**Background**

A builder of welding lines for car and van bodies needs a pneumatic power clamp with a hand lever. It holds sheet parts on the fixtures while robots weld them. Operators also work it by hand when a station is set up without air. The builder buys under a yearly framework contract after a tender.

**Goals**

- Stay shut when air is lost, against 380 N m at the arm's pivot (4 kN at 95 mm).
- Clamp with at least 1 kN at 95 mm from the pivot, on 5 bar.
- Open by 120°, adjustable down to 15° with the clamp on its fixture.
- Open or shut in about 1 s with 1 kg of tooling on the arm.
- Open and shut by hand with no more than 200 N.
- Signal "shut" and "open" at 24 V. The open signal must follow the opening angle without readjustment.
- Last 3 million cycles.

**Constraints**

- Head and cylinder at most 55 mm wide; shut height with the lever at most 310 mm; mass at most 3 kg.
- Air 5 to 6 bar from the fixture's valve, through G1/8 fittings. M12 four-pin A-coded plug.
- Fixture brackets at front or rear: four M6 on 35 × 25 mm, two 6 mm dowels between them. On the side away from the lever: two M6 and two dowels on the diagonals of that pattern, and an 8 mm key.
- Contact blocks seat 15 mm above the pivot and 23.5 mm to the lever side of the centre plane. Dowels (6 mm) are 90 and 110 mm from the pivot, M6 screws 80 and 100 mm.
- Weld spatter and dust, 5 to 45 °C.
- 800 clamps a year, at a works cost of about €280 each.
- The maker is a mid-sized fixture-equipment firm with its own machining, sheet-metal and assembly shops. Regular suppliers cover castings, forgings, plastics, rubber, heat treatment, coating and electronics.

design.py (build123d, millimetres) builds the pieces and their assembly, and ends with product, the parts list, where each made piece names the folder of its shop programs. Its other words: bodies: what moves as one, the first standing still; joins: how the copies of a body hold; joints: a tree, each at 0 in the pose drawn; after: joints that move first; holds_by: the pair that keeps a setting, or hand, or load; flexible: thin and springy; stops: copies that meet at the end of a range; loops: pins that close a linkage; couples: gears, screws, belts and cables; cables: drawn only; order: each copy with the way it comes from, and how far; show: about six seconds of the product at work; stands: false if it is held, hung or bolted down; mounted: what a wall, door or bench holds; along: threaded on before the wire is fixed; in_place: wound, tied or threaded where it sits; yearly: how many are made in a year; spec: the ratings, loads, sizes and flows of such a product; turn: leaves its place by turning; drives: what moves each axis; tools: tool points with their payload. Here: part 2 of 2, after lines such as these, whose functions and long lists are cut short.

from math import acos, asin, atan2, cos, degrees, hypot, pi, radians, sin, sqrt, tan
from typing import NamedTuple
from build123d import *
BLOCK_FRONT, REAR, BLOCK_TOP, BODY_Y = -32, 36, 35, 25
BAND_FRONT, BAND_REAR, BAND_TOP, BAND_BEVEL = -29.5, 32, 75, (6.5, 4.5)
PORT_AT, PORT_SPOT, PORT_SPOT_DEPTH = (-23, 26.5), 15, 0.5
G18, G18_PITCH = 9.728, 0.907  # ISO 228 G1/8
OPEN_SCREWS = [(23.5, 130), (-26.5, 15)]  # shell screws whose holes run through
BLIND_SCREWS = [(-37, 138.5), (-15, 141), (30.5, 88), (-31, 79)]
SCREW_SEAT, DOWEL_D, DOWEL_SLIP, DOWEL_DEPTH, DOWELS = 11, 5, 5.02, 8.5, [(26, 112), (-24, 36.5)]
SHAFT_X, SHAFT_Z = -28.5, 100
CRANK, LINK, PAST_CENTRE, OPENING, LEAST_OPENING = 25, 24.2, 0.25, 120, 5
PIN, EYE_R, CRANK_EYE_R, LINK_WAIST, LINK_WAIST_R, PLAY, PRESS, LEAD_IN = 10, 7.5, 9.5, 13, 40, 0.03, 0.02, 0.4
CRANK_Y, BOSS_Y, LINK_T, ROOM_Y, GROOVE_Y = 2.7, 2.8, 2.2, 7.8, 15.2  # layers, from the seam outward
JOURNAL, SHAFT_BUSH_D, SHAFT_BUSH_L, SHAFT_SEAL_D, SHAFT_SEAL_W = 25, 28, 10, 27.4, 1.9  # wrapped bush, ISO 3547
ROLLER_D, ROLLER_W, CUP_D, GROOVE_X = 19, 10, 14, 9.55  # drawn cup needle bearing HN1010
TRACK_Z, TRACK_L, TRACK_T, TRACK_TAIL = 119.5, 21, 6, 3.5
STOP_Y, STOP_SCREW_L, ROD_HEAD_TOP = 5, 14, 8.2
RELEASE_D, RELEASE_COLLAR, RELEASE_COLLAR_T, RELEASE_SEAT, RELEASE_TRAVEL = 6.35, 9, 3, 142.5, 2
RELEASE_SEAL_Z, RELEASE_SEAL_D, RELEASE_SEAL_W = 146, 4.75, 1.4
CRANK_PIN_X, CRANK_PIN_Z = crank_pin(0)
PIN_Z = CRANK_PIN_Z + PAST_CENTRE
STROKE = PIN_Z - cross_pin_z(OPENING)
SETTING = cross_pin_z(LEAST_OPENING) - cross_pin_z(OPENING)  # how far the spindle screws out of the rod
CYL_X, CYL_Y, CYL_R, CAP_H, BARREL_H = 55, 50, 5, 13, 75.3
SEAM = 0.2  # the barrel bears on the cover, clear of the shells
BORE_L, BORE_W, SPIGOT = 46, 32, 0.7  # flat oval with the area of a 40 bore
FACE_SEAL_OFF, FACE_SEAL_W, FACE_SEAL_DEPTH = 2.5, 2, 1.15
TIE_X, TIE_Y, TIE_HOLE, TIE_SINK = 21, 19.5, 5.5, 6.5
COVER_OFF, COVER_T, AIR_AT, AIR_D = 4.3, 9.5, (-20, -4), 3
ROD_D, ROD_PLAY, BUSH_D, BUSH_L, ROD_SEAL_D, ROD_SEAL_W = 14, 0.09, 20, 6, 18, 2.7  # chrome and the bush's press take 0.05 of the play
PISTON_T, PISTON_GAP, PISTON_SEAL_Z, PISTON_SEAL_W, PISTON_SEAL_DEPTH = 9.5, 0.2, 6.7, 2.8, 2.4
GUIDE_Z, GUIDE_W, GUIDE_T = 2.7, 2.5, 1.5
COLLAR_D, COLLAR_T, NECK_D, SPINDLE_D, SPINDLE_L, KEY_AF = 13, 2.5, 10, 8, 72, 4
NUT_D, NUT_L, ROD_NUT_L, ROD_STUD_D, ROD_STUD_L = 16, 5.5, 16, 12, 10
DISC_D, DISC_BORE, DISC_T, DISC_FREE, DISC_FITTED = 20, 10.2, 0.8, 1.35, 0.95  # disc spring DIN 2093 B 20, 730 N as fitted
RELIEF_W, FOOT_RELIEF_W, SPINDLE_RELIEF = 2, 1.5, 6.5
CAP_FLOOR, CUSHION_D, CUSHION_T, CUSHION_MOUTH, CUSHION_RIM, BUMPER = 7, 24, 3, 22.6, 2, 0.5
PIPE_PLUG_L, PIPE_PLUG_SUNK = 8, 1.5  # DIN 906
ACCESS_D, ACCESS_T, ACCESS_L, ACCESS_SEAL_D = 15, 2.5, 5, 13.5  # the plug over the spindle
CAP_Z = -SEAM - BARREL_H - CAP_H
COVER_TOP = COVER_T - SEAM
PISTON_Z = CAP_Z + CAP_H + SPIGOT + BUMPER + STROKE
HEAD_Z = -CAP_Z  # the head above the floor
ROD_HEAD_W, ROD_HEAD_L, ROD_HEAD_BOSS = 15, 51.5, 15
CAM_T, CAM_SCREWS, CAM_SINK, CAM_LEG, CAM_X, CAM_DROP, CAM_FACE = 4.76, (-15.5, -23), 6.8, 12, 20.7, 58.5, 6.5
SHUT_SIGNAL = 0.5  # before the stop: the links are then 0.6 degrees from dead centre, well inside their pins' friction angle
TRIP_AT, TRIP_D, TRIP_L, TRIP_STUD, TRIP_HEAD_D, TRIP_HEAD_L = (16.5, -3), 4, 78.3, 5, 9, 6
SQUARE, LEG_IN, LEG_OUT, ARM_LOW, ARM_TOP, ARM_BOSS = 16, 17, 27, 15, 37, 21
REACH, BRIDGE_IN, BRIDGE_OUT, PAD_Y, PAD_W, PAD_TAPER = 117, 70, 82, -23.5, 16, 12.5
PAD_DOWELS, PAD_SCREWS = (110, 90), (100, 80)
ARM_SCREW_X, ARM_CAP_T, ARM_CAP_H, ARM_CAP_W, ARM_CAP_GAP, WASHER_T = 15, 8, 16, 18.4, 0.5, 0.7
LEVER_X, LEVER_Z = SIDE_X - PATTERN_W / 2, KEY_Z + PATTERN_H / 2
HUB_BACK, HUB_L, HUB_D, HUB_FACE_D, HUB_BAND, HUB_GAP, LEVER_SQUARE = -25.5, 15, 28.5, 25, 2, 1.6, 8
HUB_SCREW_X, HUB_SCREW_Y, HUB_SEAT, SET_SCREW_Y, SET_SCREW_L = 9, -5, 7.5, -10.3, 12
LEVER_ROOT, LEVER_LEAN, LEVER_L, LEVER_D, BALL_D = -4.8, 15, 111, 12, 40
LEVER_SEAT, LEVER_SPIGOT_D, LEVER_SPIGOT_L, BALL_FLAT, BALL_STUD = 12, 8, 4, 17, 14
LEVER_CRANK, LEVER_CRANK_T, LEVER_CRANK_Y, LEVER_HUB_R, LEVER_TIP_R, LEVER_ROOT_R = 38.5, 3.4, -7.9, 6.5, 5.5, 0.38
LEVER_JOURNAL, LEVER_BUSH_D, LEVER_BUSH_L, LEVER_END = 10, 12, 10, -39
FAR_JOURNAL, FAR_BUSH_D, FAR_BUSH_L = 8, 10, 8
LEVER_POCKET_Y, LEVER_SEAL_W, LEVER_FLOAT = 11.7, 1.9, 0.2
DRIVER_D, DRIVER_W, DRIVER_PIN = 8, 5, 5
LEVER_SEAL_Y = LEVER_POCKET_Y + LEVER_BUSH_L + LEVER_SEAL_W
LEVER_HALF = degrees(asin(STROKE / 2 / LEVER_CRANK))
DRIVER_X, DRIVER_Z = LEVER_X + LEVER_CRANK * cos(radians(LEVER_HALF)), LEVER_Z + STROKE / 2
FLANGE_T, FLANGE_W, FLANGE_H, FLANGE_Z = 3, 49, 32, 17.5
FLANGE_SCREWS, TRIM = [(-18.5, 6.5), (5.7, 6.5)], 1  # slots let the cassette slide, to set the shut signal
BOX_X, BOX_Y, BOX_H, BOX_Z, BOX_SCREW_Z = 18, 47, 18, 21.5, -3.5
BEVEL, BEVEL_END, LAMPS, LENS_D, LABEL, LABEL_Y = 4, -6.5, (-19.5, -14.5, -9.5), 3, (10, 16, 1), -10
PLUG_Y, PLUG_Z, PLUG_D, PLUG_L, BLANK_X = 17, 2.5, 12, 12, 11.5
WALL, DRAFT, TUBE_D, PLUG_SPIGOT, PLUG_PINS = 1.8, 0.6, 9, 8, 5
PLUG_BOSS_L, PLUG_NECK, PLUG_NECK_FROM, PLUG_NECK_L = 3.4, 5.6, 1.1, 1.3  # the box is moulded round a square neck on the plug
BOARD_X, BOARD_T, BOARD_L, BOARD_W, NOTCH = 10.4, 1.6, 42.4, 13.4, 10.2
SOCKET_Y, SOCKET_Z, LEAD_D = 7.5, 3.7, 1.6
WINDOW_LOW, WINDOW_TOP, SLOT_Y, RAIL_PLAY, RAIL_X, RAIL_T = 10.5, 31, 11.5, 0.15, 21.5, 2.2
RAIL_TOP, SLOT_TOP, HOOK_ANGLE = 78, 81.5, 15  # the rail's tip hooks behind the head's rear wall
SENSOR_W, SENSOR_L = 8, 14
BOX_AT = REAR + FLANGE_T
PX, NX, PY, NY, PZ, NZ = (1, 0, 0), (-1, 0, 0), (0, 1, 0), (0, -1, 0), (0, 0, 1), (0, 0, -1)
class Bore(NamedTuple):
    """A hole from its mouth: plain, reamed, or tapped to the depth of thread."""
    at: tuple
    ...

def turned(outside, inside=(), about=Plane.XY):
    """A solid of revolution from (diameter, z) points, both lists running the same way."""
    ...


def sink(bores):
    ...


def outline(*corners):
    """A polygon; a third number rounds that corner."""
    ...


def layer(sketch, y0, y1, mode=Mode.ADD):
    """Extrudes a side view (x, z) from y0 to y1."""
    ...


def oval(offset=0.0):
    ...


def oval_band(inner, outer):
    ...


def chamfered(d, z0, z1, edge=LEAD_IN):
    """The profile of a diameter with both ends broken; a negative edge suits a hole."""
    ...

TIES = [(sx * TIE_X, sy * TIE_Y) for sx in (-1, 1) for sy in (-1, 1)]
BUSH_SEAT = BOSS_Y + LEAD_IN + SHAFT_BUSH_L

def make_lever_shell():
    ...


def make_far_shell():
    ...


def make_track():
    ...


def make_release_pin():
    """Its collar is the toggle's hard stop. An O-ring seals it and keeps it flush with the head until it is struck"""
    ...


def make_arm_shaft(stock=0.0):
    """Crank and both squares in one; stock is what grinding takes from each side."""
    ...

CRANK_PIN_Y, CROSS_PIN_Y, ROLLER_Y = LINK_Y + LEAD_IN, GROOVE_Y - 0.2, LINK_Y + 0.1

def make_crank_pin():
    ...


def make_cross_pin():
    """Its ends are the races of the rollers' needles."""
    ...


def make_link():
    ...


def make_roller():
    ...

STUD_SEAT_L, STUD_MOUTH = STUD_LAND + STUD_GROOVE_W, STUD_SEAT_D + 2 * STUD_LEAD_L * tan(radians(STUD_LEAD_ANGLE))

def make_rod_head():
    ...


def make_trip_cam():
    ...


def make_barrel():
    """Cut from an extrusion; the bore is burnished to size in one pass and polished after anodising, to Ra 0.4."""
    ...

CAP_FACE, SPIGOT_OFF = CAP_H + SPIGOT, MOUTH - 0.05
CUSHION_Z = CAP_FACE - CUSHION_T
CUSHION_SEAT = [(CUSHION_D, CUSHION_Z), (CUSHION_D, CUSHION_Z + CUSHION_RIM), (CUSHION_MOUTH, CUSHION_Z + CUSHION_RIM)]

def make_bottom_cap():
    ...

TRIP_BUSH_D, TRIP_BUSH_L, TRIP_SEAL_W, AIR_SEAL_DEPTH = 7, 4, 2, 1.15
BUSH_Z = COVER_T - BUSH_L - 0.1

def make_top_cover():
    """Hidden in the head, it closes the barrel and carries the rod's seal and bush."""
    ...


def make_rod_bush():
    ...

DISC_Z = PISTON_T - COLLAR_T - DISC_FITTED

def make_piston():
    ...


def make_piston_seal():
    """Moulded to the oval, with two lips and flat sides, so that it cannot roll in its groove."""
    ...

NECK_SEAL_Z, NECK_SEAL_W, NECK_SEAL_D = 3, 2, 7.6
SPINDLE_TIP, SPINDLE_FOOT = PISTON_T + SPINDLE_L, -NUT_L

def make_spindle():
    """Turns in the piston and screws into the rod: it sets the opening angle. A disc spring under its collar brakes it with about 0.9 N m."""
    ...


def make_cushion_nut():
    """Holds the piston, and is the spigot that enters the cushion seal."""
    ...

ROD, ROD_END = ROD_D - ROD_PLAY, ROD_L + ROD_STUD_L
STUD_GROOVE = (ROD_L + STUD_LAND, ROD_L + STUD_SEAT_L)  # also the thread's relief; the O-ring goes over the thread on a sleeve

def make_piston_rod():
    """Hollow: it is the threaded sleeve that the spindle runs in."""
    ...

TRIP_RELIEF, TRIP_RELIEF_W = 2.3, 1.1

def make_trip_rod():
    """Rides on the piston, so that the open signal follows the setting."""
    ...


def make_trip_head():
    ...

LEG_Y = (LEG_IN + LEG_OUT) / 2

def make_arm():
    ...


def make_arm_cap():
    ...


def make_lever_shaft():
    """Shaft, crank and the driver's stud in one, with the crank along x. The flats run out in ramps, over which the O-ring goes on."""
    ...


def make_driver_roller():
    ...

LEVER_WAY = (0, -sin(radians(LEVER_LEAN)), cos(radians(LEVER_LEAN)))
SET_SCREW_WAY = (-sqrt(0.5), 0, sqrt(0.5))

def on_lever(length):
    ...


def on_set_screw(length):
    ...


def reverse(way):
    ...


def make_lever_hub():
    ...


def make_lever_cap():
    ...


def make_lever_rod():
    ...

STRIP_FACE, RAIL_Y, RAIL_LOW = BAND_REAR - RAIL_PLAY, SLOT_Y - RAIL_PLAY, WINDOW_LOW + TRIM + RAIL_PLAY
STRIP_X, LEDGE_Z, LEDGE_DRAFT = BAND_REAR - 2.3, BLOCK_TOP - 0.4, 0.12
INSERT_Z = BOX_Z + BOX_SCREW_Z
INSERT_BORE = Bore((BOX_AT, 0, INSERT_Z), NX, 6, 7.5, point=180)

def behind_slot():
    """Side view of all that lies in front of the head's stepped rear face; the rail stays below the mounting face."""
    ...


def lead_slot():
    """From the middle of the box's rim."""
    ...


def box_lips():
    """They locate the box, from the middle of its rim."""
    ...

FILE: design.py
def make_cassette_carrier():
    """A flange, and an L-section rail that carries the sensors and closes the slot in the head. The rail is held at both ends."""
    web, strip, boss, nib = RAIL_Y - RAIL_T, WINDOW_TOP + 0.8, 5.5, RAIL_TOP - BAND_TOP
    rear = Plane.YZ.offset(REAR)
    with BuildPart() as carrier:
        extrude(rear * outline((web, RAIL_LOW), (RAIL_Y, RAIL_LOW), (RAIL_Y, RAIL_TOP), (web, RAIL_TOP)), amount=REAR - RAIL_X, dir=NX, taper=DRAFT)
        extrude(rear * outline((RAIL_PLAY, strip), (RAIL_Y, strip), (RAIL_Y, RAIL_TOP), (RAIL_PLAY, RAIL_TOP)), amount=REAR - STRIP_X, dir=NX, taper=DRAFT)
        extrude(rear * outline((-boss, INSERT_Z - boss), (boss, INSERT_Z - boss), (boss, INSERT_Z + boss, 4), (-boss, INSERT_Z + boss, 4)), amount=REAR - STRIP_X, dir=NX, taper=DRAFT)
        layer(behind_slot(), -BODY_Y, BODY_Y, Mode.INTERSECT)
        # The web's corners are cut back, so that the rail swings in about its tip
        for z, way in ((RAIL_LOW, 1), (RAIL_TOP, -1)):
            layer(outline((RAIL_X, z), (RAIL_X + nib, z), (RAIL_X, z + way * nib)), web, RAIL_Y, Mode.SUBTRACT)
        with BuildSketch(rear):
            with Locations((0, FLANGE_Z)):
                Rectangle(FLANGE_W, FLANGE_H)
            with Locations(*FLANGE_SCREWS):
                SlotOverall(5 + 2 * TRIM, 5.5, rotation=90, mode=Mode.SUBTRACT)
            with Locations((0, BOX_Z)):
                add(lead_slot(), mode=Mode.SUBTRACT)
        extrude(amount=FLANGE_T)
        with Locations((BOX_AT, 0, BOX_Z)):
            add(box_lips())
        sink([INSERT_BORE])
    return carrier.part


def box_skin(inset=0.0):
    """The box from the middle of its rim, or the room in it."""
    with BuildPart() as skin:
        with BuildSketch(Plane.YZ) as section:
            Rectangle(BOX_Y - 2 * inset, BOX_H - 2 * inset)
            if inset:
                fillet(section.vertices(), inset / 4)
        extrude(amount=BOX_X - inset, taper=DRAFT)
        for s in (-1, 1):
            bevel = Plane((BOX_X - BEVEL / 2, 0, s * (BOX_H - BEVEL) / 2), x_dir=(1, 0, s), z_dir=(-s, 0, 1))
            end = BEVEL_END + inset / 2
            extrude(bevel * outline((-inset, -BOX_Y), (BEVEL, -BOX_Y), (BEVEL, end + (BEVEL + inset) * sqrt(2)), (-inset, end)), amount=2 * BEVEL, both=True, mode=Mode.SUBTRACT)
    return skin.part


def box_room():
    """What the mould's core forms: the room less the screw's tube, the plug's boss, and the ribs that part the lamps and carry the board."""
    ledge = Plane.YZ.offset(BOX_X)
    with BuildPart() as room:
        add(box_skin(WALL))
        with BuildSketch(Plane.YZ):
            with Locations((LABEL_Y, BOX_H / 2 - WALL)):
                Rectangle(LABEL[1] - 2 * WALL, 2 * LABEL[2])
        extrude(amount=LABEL[0] - WALL, taper=DRAFT)
        with BuildSketch(ledge):
            with Locations((0, BOX_SCREW_Z)):
                Circle(TUBE_D / 2 + 0.2)
        extrude(amount=-BOX_X, taper=DRAFT, mode=Mode.SUBTRACT)
        with BuildSketch(ledge):
            with Locations(*((y + 2.5, 0) for y in LAMPS)):
                Rectangle(1.1, BOX_H)
        extrude(amount=BOARD_X + BOARD_T - BOX_X, taper=DRAFT, mode=Mode.SUBTRACT)
        y, z = PLUG_Y - PLUG_D / 2, PLUG_Z - PLUG_D / 2
        extrude(ledge * outline((y, z, PLUG_D / 2), (BOX_Y, z), (BOX_Y, BOX_H), (y, BOX_H)), amount=PLUG_BOSS_L, dir=NX, taper=DRAFT, mode=Mode.SUBTRACT)
    return room.part


LENSES = [((BOX_X - BEVEL / 2, y, s * (BOX_H - BEVEL) / 2), (sqrt(0.5), 0, s * sqrt(0.5))) for s in (-1, 1) for y in LAMPS]
PLUG_SEAT, BOARD_SEAT = Plane((BOX_X, PLUG_Y, PLUG_Z), x_dir=PY, z_dir=PX).location, Plane.YZ.offset(BOARD_X).location
BOX_SCREW_HOLE = turned([(5.5, 0), (5.5 + 2 * BOX_X * tan(radians(DRAFT)), BOX_X)], about=Plane((0, 0, BOX_SCREW_Z), z_dir=PX))
BOX_DRILLED = [*(Bore(at, reverse(way), LENS_D, WALL + 0.1, point=118) for at, way in LENSES), Bore((BLANK_X, PLUG_Y, -BOX_H / 2), PZ, PLUG_SPIGOT, WALL + 0.4, point=118)]


def box_outside():
    with BuildPart() as outside:
        add(box_skin())
        with BuildSketch(Plane.YZ):
            with Locations((LABEL_Y, BOX_H / 2)):
                Rectangle(LABEL[1], 2 * LABEL[2])
        extrude(amount=LABEL[0], taper=DRAFT)
    return outside.part


def box_moulding():
    with BuildPart() as box:
        add(box_outside())
        add(box_room(), mode=Mode.SUBTRACT)
        add(BOX_SCREW_HOLE, mode=Mode.SUBTRACT)
    return box.part


def make_cassette_box():
    with BuildPart() as box:
        add(box_moulding())
        add(PLUG_SEAT * make_plug(), mode=Mode.SUBTRACT)
        sink(BOX_DRILLED)
    return box.part


# M12 A-coded pins 1 to 4 (IEC 61076-2-101), seen from outside
PINS = [(PLUG_PINS / 2 * cos(radians(a)), PLUG_PINS / 2 * sin(radians(a))) for a in (225, 315, 45, 135)]
PIN_HOLE = 1.2


def make_board():
    with BuildPart() as board:
        with BuildSketch():
            RectangleRounded(BOARD_L, BOARD_W, 1)
            with Locations((0, BOX_SCREW_Z - BOARD_W / 2)):
                SlotCenterToCenter(BOARD_W, NOTCH, rotation=90, mode=Mode.SUBTRACT)
            with Locations(*((PLUG_Y + x, PLUG_Z + y) for x, y in PINS)):
                Circle(PIN_HOLE / 2, mode=Mode.SUBTRACT)
        extrude(amount=BOARD_T)
    return board.part


# Where each sensor's lead enters the flange, and its socket; from the middle of the box's rim
LEADS = [((-FLANGE_T - 1, y, SOCKET_Z + 0.4), (BOARD_X, socket_y, SOCKET_Z)) for y, socket_y in ((SOCKET_Y, SOCKET_Y), (1 - SOCKET_Y, -SOCKET_Y))]


def make_potting():
    """Clear resin, poured through the flange's slot once the cassette is tested: it fills the box and the slot"""
    with BuildPart() as resin:
        add(box_room())
        extrude(Plane.YZ * lead_slot(), amount=-FLANGE_T)
        add([box_lips(), BOARD_SEAT * make_board(), PLUG_SEAT * make_plug()], mode=Mode.SUBTRACT)
        with Locations(*((BOARD_X, y, SOCKET_Z + 0.4) for y in (-SOCKET_Y, SOCKET_Y))):
            Box(3, 5.4, 3.4, align=(Align.MAX, Align.CENTER, Align.CENTER), mode=Mode.SUBTRACT)
        with Locations((BOARD_X + BOARD_T, PLUG_Y - PLUG_D / 2, 0)):
            Box(2.8, 9.4, BOARD_W - 1.4, align=(Align.MIN, Align.CENTER, Align.CENTER), mode=Mode.SUBTRACT)
        sink([Bore(start, Vector(end) - Vector(start), LEAD_D + 0.2, BOARD_X - start[0] + 0.5, point=180) for start, end in LEADS])
    return resin.part


# ---------------------------------------------------------------- bought parts

def socket(across_flats, top, depth):
    with BuildSketch(mode=Mode.PRIVATE) as hexagon:
        RegularPolygon(across_flats / 2, 6, major_radius=False)
    extrude(Pos(0, 0, top) * hexagon.sketch, amount=depth, dir=NZ, mode=Mode.SUBTRACT)


def cap_screw(d, length):
    head, key = {5: (8.5, 4), 6: (10, 5)}[d]
    with BuildPart() as screw:
        add(turned([(d - 1.2, -length), (d, 0.6 - length), (d, 0), (head, 0), (head, 0.9 * d), (0.9 * head, d)]))
        socket(key, d, 0.55 * d)
    return screw.part


def countersunk_screw(d, length):
    head, key = {3: (6.72, 2)}[d]
    with BuildPart() as screw:
        add(turned([(0.8 * d, -length), (d, 0.1 * d - length), (d, (d - head) / 2), (head, 0)]))
        socket(key, 0, 0.4 * d)
    return screw.part


def set_screw(d, length, key):
    with BuildPart() as screw:
        add(turned([(d - 1.2, -length), (d, 0.6 - length), (d, 0)]))
        socket(key, 0, min(0.5 * d, 3))
    return screw.part


def ring(bore, outside, length):
    return turned([(outside, 0), (outside, length)], [(bore, 0), (bore, length)])


def bush(bore, outside, length):
    """A wrapped bush as it is pressed in."""
    return turned(chamfered(outside + 0.04, 0, length, 0.3), chamfered(bore, 0, length, -0.3))


def make_access_plug():
    """From the face that its collar bears on; the O-ring lies in the collar."""
    with BuildPart() as plug:
        add(turned([(G18 - 1.2, -ACCESS_L), (G18, 0.6 - ACCESS_L), (G18, FACE_SEAL_DEPTH), (ACCESS_SEAL_D, FACE_SEAL_DEPTH), (ACCESS_SEAL_D, 0), (ACCESS_D, 0),
                    *chamfered(ACCESS_D, 0, ACCESS_T)[2:]]))
        socket(5, ACCESS_T, 4)
    return plug.part


def make_disc_spring():
    """As it is before the collar presses it."""
    return turned([(DISC_D, 0), (DISC_D, DISC_T)], [(DISC_BORE, DISC_FREE - DISC_T), (DISC_BORE, DISC_FREE)])


def make_rod_seal():
    """A U-cup from its heel; the lips look into the cylinder."""
    high, middle = ROD_SEAL_W - 0.2, (ROD_D + ROD_SEAL_D) / 2
    return turned([(ROD_SEAL_D - 0.1, 0), (ROD_SEAL_D + 0.3, -high), (ROD_SEAL_D - 0.8, -high), (middle, -high / 2)], [(ROD_D, 0), (ROD_D - 0.5, -high), (ROD_D + 0.7, -high)])


def o_ring(bore, cord):
    with BuildPart() as seal:
        Torus((bore + cord) / 2, cord / 2)
    return seal.part


def oval_seal(offset, cord):
    with BuildPart() as seal:
        with BuildSketch(Plane.YZ):
            with Locations((BORE_W / 2 + offset, 0)):
                Circle(cord / 2)
        sweep(path=oval(offset).wire())
    return seal.part


def make_cushion_seal():
    top = CAP_FACE + BUMPER
    return turned([*CUSHION_SEAT, (CUSHION_MOUTH, top)], [(NUT_D - 0.2, CUSHION_Z), (NUT_D - 0.2, top)])


def make_guide_band():
    with BuildPart() as band:
        extrude(oval_band(-GUIDE_T - 0.06, -0.06), amount=GUIDE_W)
    return band.part


def make_ball():
    """DIN 319 ball knob, from its flat."""
    with BuildPart() as ball:
        with Locations((0, 0, BALL_FLAT)):
            Sphere(BALL_D / 2)
        split(bisect_by=Plane.XY)
        sink([Bore((0, 0, 0), PZ, 10, BALL_STUD + 4)])
    return ball.part


def make_sensor():
    """From the middle of its back; the active face looks along -x, near the upper end."""
    with BuildPart() as sensor:
        Box(SENSOR_W, SENSOR_W, SENSOR_L, align=(Align.MAX, Align.CENTER, Align.CENTER))
        sink([Bore((-SENSOR_W, 0, (SENSOR_L - SENSOR_W) / 2), PX, 6, 0.1, point=180)])
    return sensor.part


PLUG_TAIL, PLUG_HOLLOW = BOX_X - BOARD_X - BOARD_T, 8.2


def make_plug():
    end = PLUG_L - 1
    with BuildPart() as plug:
        add(turned([(PLUG_SPIGOT - 0.1, -PLUG_TAIL), (PLUG_SPIGOT - 0.1, 0), (PLUG_D, 0), (PLUG_D, end - 0.8), (PLUG_D - 1.2, end)]))
        with BuildSketch(Plane.XY.offset(-PLUG_NECK_FROM)):
            Circle(PLUG_D / 2)
            Rectangle(PLUG_NECK, PLUG_NECK, mode=Mode.SUBTRACT)
        extrude(amount=-PLUG_NECK_L, mode=Mode.SUBTRACT)
        sink([Bore((0, 0, end), NZ, PLUG_HOLLOW, 9, point=180)])
        with Locations(*((x, y, -PLUG_TAIL - BOARD_T - 1) for x, y in PINS)):
            Cylinder(0.5, PLUG_TAIL + BOARD_T + 9, align=(Align.CENTER, Align.CENTER, Align.MIN))
        with Locations((0, -PLUG_HOLLOW / 2, 4)):
            Cylinder(0.7, 6)
    return plug.part


def make_dust_cap():
    return turned([(PLUG_HOLLOW, -2.5), (PLUG_HOLLOW, 0), (10, 0), (10, 1)])


def make_blank():
    return turned([(PLUG_SPIGOT - 0.1, -WALL), (PLUG_SPIGOT - 0.1, 0), (PLUG_D, 0), (PLUG_D, PLUG_L - 1.6), (PLUG_D - 1.4, PLUG_L - 1), (10, PLUG_L - 1), (10, PLUG_L)])


def make_lens():
    with BuildPart() as lens:
        with Locations((0, 0, -1.3)):
            Sphere(2.15)
        split(bisect_by=Plane.XY)
        Cylinder(LENS_D / 2 + 0.04, WALL, align=(Align.CENTER, Align.CENTER, Align.MAX))
    return lens.part


def at(x, y, z):
    """A point of the head's frame, in the product's."""
    return [x, y, HEAD_Z + z]


def place(x, y, z, way=PZ, x_dir=None):
    """There, with the piece's z along way."""
    return Plane(at(x, y, z), x_dir=x_dir or (PY if abs(way[0]) > 0.5 else PX), z_dir=way).location


def on_hub(point, way=PZ):
    return place(LEVER_X + point[0], HUB_BACK + point[1], LEVER_Z + point[2], way)


def on_box(point, way=PX):
    return place(BOX_AT + point[0], point[1], BOX_Z + point[2], way)


PISTON_TOP = PISTON_Z + PISTON_T
LINK_WAY = (-CRANK_PIN_X, 0, PAST_CENTRE)
LEVER_CRANK_WAY, LEVER_CRANK_UP = (DRIVER_X - LEVER_X, 0, DRIVER_Z - LEVER_Z), (LEVER_Z - DRIVER_Z, 0, DRIVER_X - LEVER_X)
SENSOR_Y, OPEN_SENSOR_Z = RAIL_Y - RAIL_T - SENSOR_W / 2, PISTON_TOP + TRIP_L + TRIP_HEAD_L / 2 - STROKE
CLOSED_SENSOR_Z = PIN_Z - CAM_DROP + CAM_FACE - SHUT_SIGNAL - (SENSOR_L - SENSOR_W) / 2
SIDES = (-1, 1)

if __name__ == "__main__":
    link, roller, track, arm_cap, lens, sensor = make_link(), make_roller(), make_track(), make_arm_cap(), make_lens(), make_sensor()
    shell_screw, tie_screw, arm_screw, hub_screw, cam_screw = cap_screw(5, 20), cap_screw(5, 90), cap_screw(6, 16), cap_screw(5, 16), countersunk_screw(3, 10)
    shaft_bush, cup = bush(JOURNAL, SHAFT_BUSH_D, SHAFT_BUSH_L), turned(chamfered(CUP_D, 0, ROLLER_W), chamfered(PIN, 0, ROLLER_W, -LEAD_IN))
    shaft_seal, cover_seal, dowel = o_ring(JOURNAL, 1.5), oval_seal(FACE_SEAL_OFF, 1.5), turned(chamfered(DOWEL_D, 0, 16, 0.5))
    arm_washer, washer, flange_screw = ring(6.4, 10, WASHER_T), ring(5.3, 10, 1), cap_screw(5, 12)
    arm_screws = [(SHAFT_X + sx * ARM_SCREW_X, sy * LEG_Y) for sy in SIDES for sx in SIDES]
    assembly = Compound(children=[
        place(0, 0, 0) * make_lever_shell(),  # Lever shell-1
        place(0, 0, 0) * make_far_shell(),  # Far shell-1
        *[place(x, SCREW_SEAT, z, PY) * shell_screw for x, z in OPEN_SCREWS + BLIND_SCREWS],  # Shell screw
        *[place(x, -8, z, PY) * dowel for x, z in DOWELS],  # Shell dowel
        *[place(GROOVE_X - 0.02, s * GROOVE_Y, TRACK_Z, (0, -s, 0)) * track for s in SIDES],  # Track
        *[place(SHAFT_X, s * BUSH_SEAT, SHAFT_Z, (0, -s, 0)) * shaft_bush for s in SIDES],  # Shaft bush
        *[place(SHAFT_X, s * (BUSH_SEAT + SHAFT_SEAL_W / 2), SHAFT_Z, PY) * shaft_seal for s in SIDES],  # Shaft seal
        place(CRANK_PIN_X - EYE_R - STOP_SCREW_L - 0.02, STOP_Y, CRANK_PIN_Z, NX) * set_screw(4, STOP_SCREW_L, 2),  # Stop screw-1
        place(0, 0, PIN_Z + ROD_HEAD_TOP) * make_release_pin(),  # Release pin-1
        place(0, 0, RELEASE_SEAL_Z) * o_ring(4.5, 1),  # Release seal-1
        place(SHAFT_X, 0, SHAFT_Z) * make_arm_shaft(),  # Arm shaft-1
        place(CRANK_PIN_X, 0, CRANK_PIN_Z, PY) * make_crank_pin(),  # Crank pin-1
        *[place(CRANK_PIN_X / 2, s * BOSS_Y, PIN_Z - PAST_CENTRE / 2, (0, s, 0), LINK_WAY) * link for s in SIDES],  # Link
        place(0, 0, PIN_Z, PY) * make_cross_pin(),  # Cross pin-1
        *[place(0, s * ROLLER_Y, PIN_Z, (0, s, 0)) * cup for s in SIDES],  # Needle bearing
        *[place(0, s * ROLLER_Y, PIN_Z, (0, s, 0)) * roller for s in SIDES],  # Roller
        place(0, 0, PIN_Z) * make_rod_head(),  # Rod head-1
        place(0, CRANK_Y + CAM_T, PIN_Z, NY) * make_trip_cam(),  # Trip cam-1
        *[place(0, CRANK_Y + CAM_T, PIN_Z + z, PY) * cam_screw for z in CAM_SCREWS],  # Cam screw
        place(0, 0, PISTON_TOP) * make_piston_rod(),  # Piston rod-1
        place(0, 0, PISTON_TOP + sum(STUD_GROOVE) / 2) * o_ring(10.5, 1),  # Stud seal-1
        place(0, 0, PISTON_Z) * make_spindle(),  # Spindle-1
        place(0, 0, PISTON_Z + NECK_SEAL_Z) * o_ring(7.5, 1.5),  # Spindle seal-1
        place(0, 0, PISTON_Z + DISC_Z) * make_disc_spring(),  # Disc spring-1
        place(0, 0, PISTON_Z + SPINDLE_FOOT) * make_cushion_nut(),  # Cushion nut-1
        place(0, 0, PISTON_Z) * make_piston(),  # Piston-1
        place(0, 0, PISTON_Z + PISTON_SEAL_Z) * make_piston_seal(),  # Piston seal-1
        place(0, 0, PISTON_Z + GUIDE_Z - GUIDE_W / 2) * make_guide_band(),  # Guide band-1
        place(*TRIP_AT, PISTON_TOP) * make_trip_rod(),  # Trip rod-1
        place(*TRIP_AT, PISTON_TOP + TRIP_L) * make_trip_head(),  # Trip head-1
        place(0, 0, -SEAM) * make_top_cover(),  # Top cover-1
        place(0, 0, BUSH_Z - SEAM) * make_rod_bush(),  # Rod bush-1
        place(0, 0, BUSH_Z - SEAM) * make_rod_seal(),  # Rod seal-1
        place(*TRIP_AT, COVER_TOP - TRIP_BUSH_L) * ring(TRIP_D, TRIP_BUSH_D + 0.03, TRIP_BUSH_L),  # Trip bush-1
        place(*TRIP_AT, COVER_TOP - TRIP_BUSH_L - TRIP_SEAL_W / 2) * o_ring(TRIP_D, 1.5),  # Trip seal-1
        place(*AIR_AT, COVER_TOP - AIR_SEAL_DEPTH / 2) * o_ring(AIR_D, 1.5),  # Air seal-1
        place(0, 0, CAP_Z + CAP_H) * make_barrel(),  # Barrel-1
        *[place(0, 0, z) * cover_seal for z in (CAP_Z + CAP_H + FACE_SEAL_DEPTH / 2, -SEAM - FACE_SEAL_DEPTH / 2)],  # Barrel seal
        place(0, 0, CAP_Z) * make_bottom_cap(),  # Bottom cap-1
        place(0, 0, CAP_Z) * make_cushion_seal(),  # Cushion seal-1
        *[place(x, y, CAP_Z + TIE_SINK, NZ) * tie_screw for x, y in TIES],  # Tie screw
        place(CYL_X / 2 - PIPE_PLUG_SUNK, 0, CAP_Z + CAP_H / 2, PX) * set_screw(G18, PIPE_PLUG_L, 5),  # Pipe plug-1
        place(0, 0, CAP_Z + ACCESS_T, NZ) * make_access_plug(),  # Access plug-1
        place(0, 0, CAP_Z + ACCESS_T - FACE_SEAL_DEPTH / 2) * o_ring(10, 1.5),  # Access seal-1
        place(SHAFT_X, 0, SHAFT_Z) * make_arm(),  # Arm-1
        *[place(SHAFT_X, s * LEG_Y, SHAFT_Z) * arm_cap for s in SIDES],  # Arm cap
        *[place(x, y, SHAFT_Z - ARM_CAP_T, NZ) * arm_washer for x, y in arm_screws],  # Arm washer
        *[place(x, y, SHAFT_Z - ARM_CAP_T - WASHER_T, NZ) * arm_screw for x, y in arm_screws],  # Arm screw
        place(LEVER_X, 0, LEVER_Z, LEVER_CRANK_UP, LEVER_CRANK_WAY) * make_lever_shaft(),  # Lever shaft-1
        place(LEVER_X, -LEVER_POCKET_Y, LEVER_Z, NY) * bush(LEVER_JOURNAL, LEVER_BUSH_D, LEVER_BUSH_L),  # Lever bush-1
        place(LEVER_X, ROOM_Y, LEVER_Z, PY) * bush(FAR_JOURNAL, FAR_BUSH_D, FAR_BUSH_L),  # Far lever bush-1
        place(LEVER_X, LEVER_SEAL_W / 2 - LEVER_SEAL_Y, LEVER_Z, PY) * o_ring(LEVER_JOURNAL, 1.3),  # Lever seal-1
        place(DRIVER_X, LEVER_CRANK_Y + 0.2, DRIVER_Z, PY) * make_driver_roller(),  # Driver roller-1
        on_hub((0, 0, 0)) * make_lever_hub(),  # Lever hub-1
        on_hub((0, 0, 0)) * make_lever_cap(),  # Lever cap-1
        *[on_hub((s * HUB_SCREW_X, HUB_SCREW_Y, -HUB_SEAT), NZ) * hub_screw for s in SIDES],  # Hub screw
        on_hub(on_set_screw(LEVER_SQUARE / 2 + SET_SCREW_L), SET_SCREW_WAY) * set_screw(4, SET_SCREW_L, 2),  # Hub set screw-1
        on_hub(on_lever(LEVER_SEAT), LEVER_WAY) * make_lever_rod(),  # Lever rod-1
        on_hub(on_lever(LEVER_L - BALL_FLAT), LEVER_WAY) * make_ball(),  # Ball knob-1
        place(0, 0, 0) * make_cassette_carrier(),  # Cassette carrier-1
        place(STRIP_X, SENSOR_Y, CLOSED_SENSOR_Z) * sensor,  # Sensor-1
        place(STRIP_X, TRIP_AT[1] + (SENSOR_L - SENSOR_W) / 2, OPEN_SENSOR_Z, NY) * sensor,  # Sensor-2
        place(BOX_AT, 0, INSERT_Z, PX) * turned([(6, -6), (6, 0)], [(5, -6), (5, 0)]),  # Box insert-1
        on_box((0, 0, 0), PZ) * make_cassette_box(),  # Cassette box-1
        on_box((BOARD_X, 0, 0)) * make_board(),  # Board-1
        *[on_box(point, way) * lens for point, way in LENSES],  # Lens
        on_box((BOX_X, PLUG_Y, PLUG_Z)) * make_plug(),  # M12 plug-1
        on_box((BOX_X + PLUG_L - 1, PLUG_Y, PLUG_Z)) * make_dust_cap(),  # Dust cap-1
        on_box((BLANK_X, PLUG_Y, 0.05 - BOX_H / 2), NZ) * make_blank(),  # Blanking plug-1
        on_box((0, 0, 0), PZ) * make_potting(),  # Potting-1
        on_box((BOX_X, 0, BOX_SCREW_Z)) * washer,  # Cassette washer-1
        on_box((BOX_X + 1, 0, BOX_SCREW_Z)) * cap_screw(5, 25),  # Box screw-1
        place(BOX_AT, *FLANGE_SCREWS[0], PX) * washer,  # Cassette washer-2
        place(BOX_AT, *FLANGE_SCREWS[1], PX) * washer,  # Cassette washer-3
        *[place(BOX_AT + 1, y, z, PX) * flange_screw for y, z in FLANGE_SCREWS],  # Flange screw
    ])

SILVER, OLIVE = "#c6c5da anodised", "#7b7b6b steel"
PLATED, PLASTIC = "#c6c5da steel", "#c6c5da plastic"
ALUMINIUM, ALLOY, BEARING_STEEL = "aluminium 6061-T6", "alloy steel 42CrMo4", "bearing steel 100Cr6"
PRESSURE = 5  # bar
BORE_AREA = pi * BORE_W**2 / 4 + BORE_W * (BORE_L - BORE_W)
THRUST = round(BORE_AREA * PRESSURE / 10)  # shutting; the toggle makes 120 N m of it 5 degrees before dead centre
HOLDING_NM = 380
PAD_MIDDLE = (PAD_DOWELS[0] + PAD_SCREWS[1]) / 2


def made(name, material, finish, **more):
    return {name: {"folder": name.lower().replace(" ", "_"), "material": material, "finish": finish, **more}}


def thread(male, d, pitch, z0, z1, x=0, y=0):
    return {"male": male, "d": d, "pitch": pitch, "from": [x, y, z0], "to": [x, y, z1]}


def seal(name):
    return {"bought": name, "material": "rubber NBR", "finish": "black rubber"}


def put(way, travel, *copies):
    return {"put": list(copies), "from": list(way), "travel": travel}


def copies(name, count):
    return [f"{name}-{k + 1}" for k in range(count)]


product = {
    "name": "Pneumatic toggle power clamp gripper, size 40, with hand lever",
    "yearly": 800,
    "pieces": {
        **made("Lever shell", ALUMINIUM, SILVER), **made("Far shell", ALUMINIUM, SILVER),
        **made("Barrel", "aluminium 6063-T6", SILVER), **made("Bottom cap", ALUMINIUM, SILVER), **made("Top cover", ALUMINIUM, "aluminium"),
        **made("Piston", ALUMINIUM, "aluminium", threads=[thread(False, 3, 0.5, PISTON_T, PISTON_T - TRIP_STUD - 1, *TRIP_AT)]),
        **made("Piston seal", "rubber NBR", "black rubber"),
        **made("Spindle", ALLOY, "steel", threads=[thread(True, SPINDLE_D, 1, PISTON_T + RELIEF_W, SPINDLE_TIP), thread(True, SPINDLE_D, 1, SPINDLE_FOOT, -FOOT_RELIEF_W)]),
        **made("Cushion nut", "brass C360", "brass", threads=[thread(False, SPINDLE_D, 1, 0, NUT_L)]),
        **made("Piston rod", ALLOY, "chrome", threads=[thread(False, SPINDLE_D, 1, 0, ROD_NUT_L), thread(True, ROD_STUD_D, 1, STUD_GROOVE[1], ROD_END)]),
        **made("Rod bush", "phosphor bronze", "bronze"),
        **made("Rod head", ALLOY, "steel", threads=[thread(False, ROD_STUD_D, 1, STUD_SEAT_L - ROD_HEAD_L, ROD_STUD_L + 1.5 - ROD_HEAD_L)]),
        **made("Trip cam", "mild steel S235", "zinc steel"),
        **made("Trip rod", "stainless steel 303", "stainless steel", threads=[thread(True, 3, 0.5, -TRIP_STUD, -TRIP_RELIEF_W), thread(True, 3, 0.5, TRIP_L + TRIP_RELIEF_W, TRIP_L + TRIP_STUD)]),
        **made("Trip head", "free-cutting steel 11SMnPb30", "zinc steel", threads=[thread(False, 3, 0.5, 0, TRIP_HEAD_L)]),
        **made("Link", ALLOY, "steel"), **made("Roller", BEARING_STEEL, "steel"), **made("Track", BEARING_STEEL, "steel"),
        **made("Cross pin", BEARING_STEEL, "steel"), **made("Crank pin", BEARING_STEEL, "steel"), **made("Release pin", "steel C45", PLATED),
        **made("Arm shaft", "case-hardening steel 16MnCr5", PLATED), **made("Arm", ALLOY, OLIVE), **made("Arm cap", ALLOY, OLIVE),
        **made("Lever shaft", ALLOY, PLATED), **made("Driver roller", BEARING_STEEL, "steel"),
        **made("Lever hub", "structural steel S355", PLATED), **made("Lever cap", "structural steel S355", PLATED), **made("Lever rod", "structural steel S355", PLATED),
        **made("Cassette carrier", "PBT-GF30", PLASTIC), **made("Cassette box", "PBT-GF30", PLASTIC), **made("Board", "FR4", "green"),
        "Shell screw": {"bought": "ISO4762 M5x20"}, "Tie screw": {"bought": "ISO4762 M5x90"}, "Shell dowel": {"bought": "ISO2338 5x16"},
        "Arm screw": {"bought": "ISO4762 M6x16", "finish": OLIVE},  # class 12.9, tightened to 12 N m, the closed side first
        "Arm washer": {"bought": "conical safety washer S6, 6.4 x 10 x 0.7", "material": "spring steel", "finish": "blackened steel"},
        "Hub screw": {"bought": "ISO4762 M5x16", "finish": PLATED}, "Hub set screw": {"bought": "ISO4026 M4x12", "finish": PLATED},

        "Stop screw": {"bought": "ISO4026 M4x14"}, "Cam screw": {"bought": "ISO10642 M3x10"},
        "Pipe plug": {"bought": "taper pipe plug DIN 906 R1/8, coated with sealant", "material": "brass", "finish": PLATED, "threads": [thread(True, G18, G18_PITCH, 0, -PIPE_PLUG_L)]},
        "Access plug": {"bought": "collar plug G1/8 x 5 with hexagon socket and a seat for an O-ring", "material": "brass", "finish": PLATED, "threads": [thread(True, G18, G18_PITCH, 0, -ACCESS_L)]},
        "Disc spring": {"bought": "disc spring DIN 2093 B 20, 20 x 10.2 x 0.8", "material": "spring steel", "finish": "blackened steel", "flexible": True},
        "Needle bearing": {"bought": "full complement drawn cup needle bearing HN1010, 10 x 14 x 10", "material": "steel", "finish": "steel", "grams": 4.6},
        "Shaft bush": {"bought": "wrapped plain bush 25 x 28 x 10, bronze and PTFE", "material": "bronze", "finish": "bronze"},
        "Lever bush": {"bought": "wrapped plain bush 10 x 12 x 10, bronze and PTFE", "material": "bronze", "finish": "bronze"},
        "Far lever bush": {"bought": "wrapped plain bush 8 x 10 x 8, bronze and PTFE", "material": "bronze", "finish": "bronze"},
        "Trip bush": {"bought": "sintered bronze bush 4 x 7 x 4", "material": "bronze", "finish": "bronze"},
        "Shaft seal": seal("ORING 25x1.5"), "Lever seal": seal("ORING 10x1.3"), "Rod seal": seal("pneumatic rod lip seal, U-cup 14 x 18 x 2.5"), "Spindle seal": seal("ORING 7.5x1.5"),
        "Trip seal": seal("ORING 4x1.5"), "Stud seal": seal("ORING 10.5x1"), "Air seal": seal("ORING 3x1.5"),
        "Release seal": seal("ORING 4.5x1"), "Access seal": seal("ORING 10x1.5"), "Barrel seal": seal("O-ring NBR 44 x 1.5, laid oval"),
        "Cushion seal": {"bought": "cushion seal with bumper 16 x 24 x 3.5, polyurethane", "material": "TPU", "finish": "yellow rubber"},
        "Guide band": {"bought": "acetal guide tape 2.5 x 1.5", "material": "acetal (POM)", "finish": "white plastic", "flexible": True},
        "Ball knob": {"bought": "ball knob DIN 319 E, 40, with steel bush M10", "material": "bakelite", "finish": PLASTIC, "threads": [thread(False, 10, 1.5, 0, BALL_STUD + 4)]},
        "Sensor": {"bought": "inductive sensor 8 x 8 x 14, weld-immune, PNP normally open, 2 mm, 10 to 30 V 100 mA, lead with JST SH plug", "material": "PBT-GF30", "finish": "yellow plastic", "grams": 3},
        "M12 plug": {"bought": "M12 x 1 A-coded 4-pin male connector for moulding in, with board pins, 30 V 4 A, IP67", "material": "brass", "finish": PLATED, "grams": 6},
        "Potting": {"bought": "clear soft polyurethane potting resin, poured", "material": "TPU", "finish": "clear"},
        "Dust cap": {"bought": "push-in dust cap for M12 plugs", "material": "LDPE", "finish": PLASTIC},
        "Blanking plug": {"bought": "blanking plug 12 for a hole of 8", "material": "PA6", "finish": PLASTIC},
        "Lens": {"bought": "press-fit LED lens 3 mm, with crush ribs", "material": "PC", "finish": "white plastic"},
        "Box insert": {"bought": "INSERT M5x6"}, "Cassette washer": {"bought": "ISO7089 M5", "finish": PLATED},
        "Box screw": {"bought": "ISO4762 M5x25", "finish": PLATED}, "Flange screw": {"bought": "ISO4762 M5x12", "finish": PLATED},
    },
    # The toggle's rollers and the driver roller turn on their pins; each is listed with what carries it
    "bodies": {
        "frame": ["Lever shell-1"],
        "piston": ["Piston-1", "Piston seal-1", "Guide band-1", "Disc spring-1", "Trip rod-1", "Trip head-1"],
        "spindle": ["Spindle-1", "Spindle seal-1", "Cushion nut-1"],
        "rod": ["Piston rod-1", "Stud seal-1", "Rod head-1", "Trip cam-1", *copies("Cam screw", 2)],
        "links": [*copies("Link", 2), "Crank pin-1", "Cross pin-1", *copies("Needle bearing", 2), *copies("Roller", 2)],
        "arm": ["Arm shaft-1", "Arm-1", *copies("Arm cap", 2), *copies("Arm washer", 4), *copies("Arm screw", 4)],
        "lever": ["Lever shaft-1", "Driver roller-1", "Lever hub-1", "Lever cap-1", *copies("Hub screw", 2), "Hub set screw-1", "Lever rod-1", "Ball knob-1"],
        "release": ["Release pin-1", "Release seal-1"],
    },
    # Thread lock holds the rod's stud, the cushion nut, both ends of the trip rod, the ball, and the cam, stop, hub, hub set, box and flange screws.
    # The linkage and all seals are greased.
    "joins": [
        ["Shaft bush-1", "Lever shell-1", "press"], ["Shaft bush-2", "Far shell-1", "press"],
        ["Lever bush-1", "Lever shell-1", "press"], ["Far lever bush-1", "Far shell-1", "press"],
        ["Track-1", "Lever shell-1", "glue"], ["Track-2", "Far shell-1", "glue"],  # retaining compound; the dovetail takes the load
        ["Needle bearing-1", "Roller-1", "press"], ["Needle bearing-2", "Roller-2", "press"],
        *([pin, link, "press"] for pin in ("Crank pin-1", "Cross pin-1") for link in copies("Link", 2)),
        ["Shell dowel-1", "Lever shell-1", "press"], ["Shell dowel-2", "Lever shell-1", "press"],
        ["Rod bush-1", "Top cover-1", "press"], ["Trip bush-1", "Top cover-1", "press"], ["Cushion seal-1", "Bottom cap-1", "snap"],
        ["Lever rod-1", "Lever hub-1", "weld"],  # TIG
        ["Box insert-1", "Cassette carrier-1", "press"],  # melted in with a hot tip
        ["Dust cap-1", "M12 plug-1", "press"], ["M12 plug-1", "Board-1", "solder"], ["Cassette box-1", "M12 plug-1", "overmould"],
        *([lens, "Cassette box-1", "press"] for lens in copies("Lens", 6)),
        # Epoxy holds the sensors on their rail, and the board and blank in the box
        ["Sensor-1", "Cassette carrier-1", "glue"], ["Sensor-2", "Cassette carrier-1", "glue"], ["Board-1", "Cassette box-1", "glue"],
        ["Blanking plug-1", "Cassette box-1", "glue"], ["Potting-1", "Cassette box-1", "glue"], ["Potting-1", "Cassette carrier-1", "glue"],
    ],
    "joints": [
        {"name": "stroke", "type": "slide", "on": "frame", "moves": "piston", "at": at(0, 0, PISTON_Z), "axis": NZ, "range": [0, STROKE]},
        # The disc spring's friction keeps the setting. Its range has no stop of its own at 5 degrees: a little further on
        # the rod head meets the release pin, with the spindle still well in the rod
        {"name": "spindle", "type": "hinge", "on": "piston", "moves": "spindle", "at": at(0, 0, PISTON_Z), "axis": NZ, "range": [0, 360 * SETTING],
         "after": {"stroke": STROKE}, "holds_by": ["Disc spring-1", "Spindle-1"]},
        {"name": "setting", "type": "slide", "on": "piston", "moves": "rod", "at": at(0, 0, PISTON_TOP), "axis": PZ},
        {"name": "toggle", "type": "hinge", "on": "rod", "moves": "links", "at": at(0, 0, PIN_Z), "axis": PY},
        {"name": "arm", "type": "hinge", "on": "frame", "moves": "arm", "at": at(SHAFT_X, 0, SHAFT_Z), "axis": PY, "range": [0, OPENING]},
        {"name": "hand lever", "type": "hinge", "on": "frame", "moves": "lever", "at": at(LEVER_X, 0, LEVER_Z), "axis": PY, "range": [0, 2 * LEVER_HALF]},
        # Struck, the release pin drives the rod head back over dead centre; the next closing stroke lifts it again
        {"name": "release", "type": "slide", "on": "frame", "moves": "release", "at": at(0, 0, RELEASE_SEAT), "axis": NZ, "range": [0, RELEASE_TRAVEL],
         "after": {"stroke": RELEASE_TRAVEL}, "holds_by": ["Release seal-1", "Far shell-1"]},
    ],
    "loops": [
        {"between": ["links", "arm"], "at": at(CRANK_PIN_X, 0, CRANK_PIN_Z), "axis": PY},
        {"between": ["rod", "lever"], "type": "slot", "at": at(DRIVER_X, LEVER_CRANK_Y + DRIVER_W / 2, DRIVER_Z), "axis": PY, "along": PX},
    ],
    "couples": [{"follows": "setting", "drive": "spindle", "ratio": 1 / 360, "between": ["Piston rod-1", "Spindle-1"]}],
    "stops": [{"joint": "stroke", "at": STROKE, "between": ["Piston-1", "Cushion seal-1"]}, {"joint": "stroke", "at": 0, "between": ["Rod head-1", "Release pin-1"]}],
    # Rated for shutting; the rod's area leaves 543 N for opening
    "drives": [{"joint": "stroke", "by": ["Barrel-1", "Piston-1"], "rated": THRUST, "peak": round(THRUST * 6 / PRESSURE), "speed": round(STROKE)}],
    "tools": [{"on": "Arm-1", "at": at(SHAFT_X - PAD_MIDDLE, PAD_Y, SHAFT_Z + ARM_LOW), "payload_kg": 1}],
    # Air: 5 to 6 bar from the fixture's 5/2 valve and throttles. The cap's side port shuts the clamp, the head's port opens it.
    # Supply: 24 V (10 to 30 V), 36 mA at most, from the controller on M12 pins 1 and 3, through the board's diode to both sensors and the green lamps.
    # Sensor-1 (shut): its lead, socket J3, the red lamps, M12 pin 2. Sensor-2 (open): its lead, socket J2, the yellow lamps, M12 pin 4.
    # There is no motor or brake, and the stop circuit is the fixture's: the locked toggle holds without air.
    "cables": [
        {"d": LEAD_D, "finish": "black rubber", "through": [
            ["frame", at(RAIL_X + 5, SOCKET_Y, CLOSED_SENSOR_Z - SENSOR_L / 2), NZ], ["frame", at(RAIL_X + 5, SOCKET_Y, BOX_Z + SOCKET_Z + 8), NZ],
            *(["frame", at(BOX_AT + x, y, BOX_Z + z), PX] for x, y, z in LEADS[0])]},
        {"d": LEAD_D, "finish": "black rubber", "through": [
            ["frame", at(RAIL_X + 5, -5.5, OPEN_SENSOR_Z + SENSOR_W / 2), PZ], *(["frame", at(BOX_AT + x, y, BOX_Z + z), PX] for x, y, z in LEADS[1])]},
    ],
    "order": [
        put(PZ, 10, "Lever shell-1"),
        put(PY, 30, "Shaft seal-1", "Lever seal-1"), put(PY, 30, "Shaft bush-1", "Lever bush-1"), put(PY, 30, *copies("Shell dowel", 2), "Track-1"),
        {"group": "lever drive", "steps": [put(PY, 10, "Lever shaft-1"), put(PY, 20, "Driver roller-1")]},
        put(PY, 50, "@lever drive"),
        *({"group": f"roller {k}", "steps": [put(PY, 10, f"Roller-{k}"), put(PY, 15, f"Needle bearing-{k}")]} for k in (1, 2)),
        # The rod is held in a collet and tightened in the rod head on the bench, to 25 N m
        {"group": "rod", "steps": [put(PZ, 10, "Piston rod-1"), put(PZ, 15, "Stud seal-1"), put(PZ, 15, "Rod head-1"), put(PY, 20, "Trip cam-1"), put(PY, 20, *copies("Cam screw", 2))]},
        {"group": "toggle", "steps": [
            put(PY, 10, "Link-1"), put(PY, 30, "Crank pin-1", "Cross pin-1"), put(PY, 40, "Arm shaft-1"), put(PY, 30, "@rod"), put(PY, 30, "Link-2")]},
        {"group": "release", "steps": [put(PZ, 10, "Release pin-1"), put(PZ, 10, "Release seal-1")]},
        put(PY, 30, "@roller 1"), put(PY, 30, "@release"), put(PY, 50, "@toggle"), put(PY, 20, "@roller 2"),
        {"group": "far half", "steps": [put(PY, 10, "Far shell-1"), put(NY, 30, "Shaft seal-2"), put(NY, 30, "Shaft bush-2", "Far lever bush-1", "Track-2")]},
        put(PY, 40, "@far half"), put(PY, 40, *copies("Shell screw", 6)), put(NX, 25, "Stop screw-1"),
        {"group": "cover", "steps": [put(PZ, 10, "Top cover-1"), put(PZ, 15, "Rod seal-1", "Trip seal-1", "Air seal-1"), put(PZ, 15, "Rod bush-1", "Trip bush-1")]},
        {"group": "piston", "steps": [
            put(PZ, 10, "Spindle-1"), put(NZ, 15, "Disc spring-1"), put(NZ, 15, "Spindle seal-1"), put(NZ, 20, "Piston-1"), put(NZ, 10, "Cushion nut-1"), put(PZ, 15, "Piston seal-1"),
            {"put": ["Guide band-1"], "in_place": "wound"}, put(PZ, 15, "Trip rod-1"), put(PZ, 100, "@cover"), put(PZ, 15, "Trip head-1")]},
        put(NZ, 100, "@piston"),  # the cover slides over the rod's end, and a key runs the spindle up into the rod
        {"group": "barrel", "steps": [put(PZ, 10, "Barrel-1"), put(NZ, 10, "Barrel seal-1"), put(PZ, 10, "Barrel seal-2")]},
        put(NZ, 30, "@barrel"),
        {"group": "cap", "steps": [put(PZ, 10, "Bottom cap-1"), put(PZ, 10, "Cushion seal-1"), put(PX, 15, "Pipe plug-1")]},
        put(NZ, 15, "@cap"), put(NZ, 100, *copies("Tie screw", 4)),
        {"group": "access plug", "steps": [put(PZ, 10, "Access plug-1"), put(PZ, 10, "Access seal-1")]}, put(NZ, 15, "@access plug"),
        {"group": "box", "steps": [
            put(PX, 10, "M12 plug-1"), put(NX, 20, "Cassette box-1"), *(put(way, 6, lens) for lens, (_, way) in zip(copies("Lens", 6), LENSES)), put(NZ, 6, "Blanking plug-1"),
            put(NX, 20, "Board-1"), put(PX, 8, "Dust cap-1")]},
        {"group": "cassette", "steps": [
            put(PX, 10, "Cassette carrier-1"), put(PX, 10, "Box insert-1"), put(NX, 15, "Sensor-1", "Sensor-2"), put(PX, 10, "@box"),
            put(PX, 10, "Cassette washer-1"), put(PX, 30, "Box screw-1"), {"put": ["Potting-1"], "in_place": "poured"}]},
        # The rail's tip goes in first and the flange swings down. With the clamp locked the cassette is slid up until the red lamp goes out, back 0.5, and screwed tight
        {"put": ["@cassette"], "turn": {"at": at(BAND_REAR, 0, BAND_TOP), "axis": NY, "angle": HOOK_ANGLE}, "path": [[1, 0, -4], [20, 0, 0]]},
        put(PX, 25, "Cassette washer-2", "Cassette washer-3"), put(PX, 30, *copies("Flange screw", 2)),
        put(PZ, 70, "Arm-1"),
        *(step for k, s in enumerate(SIDES) for step in (
            {"group": f"arm cap {k + 1}", "steps": [
                put(NZ, 10, f"Arm cap-{k + 1}"), put(NZ, 10, *copies("Arm washer", 4)[2 * k:2 * k + 2]), put(NZ, 25, *copies("Arm screw", 4)[2 * k:2 * k + 2])]},
            {"put": [f"@arm cap {k + 1}"], "path": [[0, 0, -9], [0, 20 * s, 0]]})),
        {"group": "lever", "steps": [put(PZ, 10, "Lever hub-1"), put(LEVER_WAY, 15, "Lever rod-1")]},
        put(NY, 20, "@lever"), put(NZ, 15, "Lever cap-1"), put(NZ, 25, *copies("Hub screw", 2)), put(SET_SCREW_WAY, 20, "Hub set screw-1"), put(LEVER_WAY, 20, "Ball knob-1"),
    ],
    "show": [{"move": {"stroke": STROKE}, "seconds": 2}, {"move": {"stroke": 0}, "seconds": 2}, {"light": True, "seconds": 1}],
    "stands": False,
    "mounted": ["Lever shell-1", "Far shell-1"],
    "spec": {
        "grams": 2500,
        "volts": 24,
        "work": [{"drive": "stroke", "by": "fluid", "out": "arm", "travel": OPENING, "rated": THRUST}],
        "loads": [{"on": "Arm-1", "newtons": round(1000 * HOLDING_NM / PAD_MIDDLE), "way": PZ, "at": at(SHAFT_X - PAD_MIDDLE, PAD_Y, SHAFT_Z + ARM_LOW)},
                  {"joint": "hand lever", "newtons": 200}, {"in": "Barrel-1", "bar": 6}],
        "flows": [{"of": "air", "bar": 6, "in": at(0, 2 - CYL_Y / 2, CAP_Z + CAP_H / 2), "out": at(0, 0, CAP_Z + CAP_H + 10), "bore": 4},
                  {"of": "air", "bar": 6, "in": at(PORT_AT[0], 2 - BODY_Y, PORT_AT[1]), "out": at(*AIR_AT, 0), "bore": 2.8}],
        "mates": [["Lever shell-1", "G1/8"], ["Bottom cap-1", "G1/8"]],
    },
}
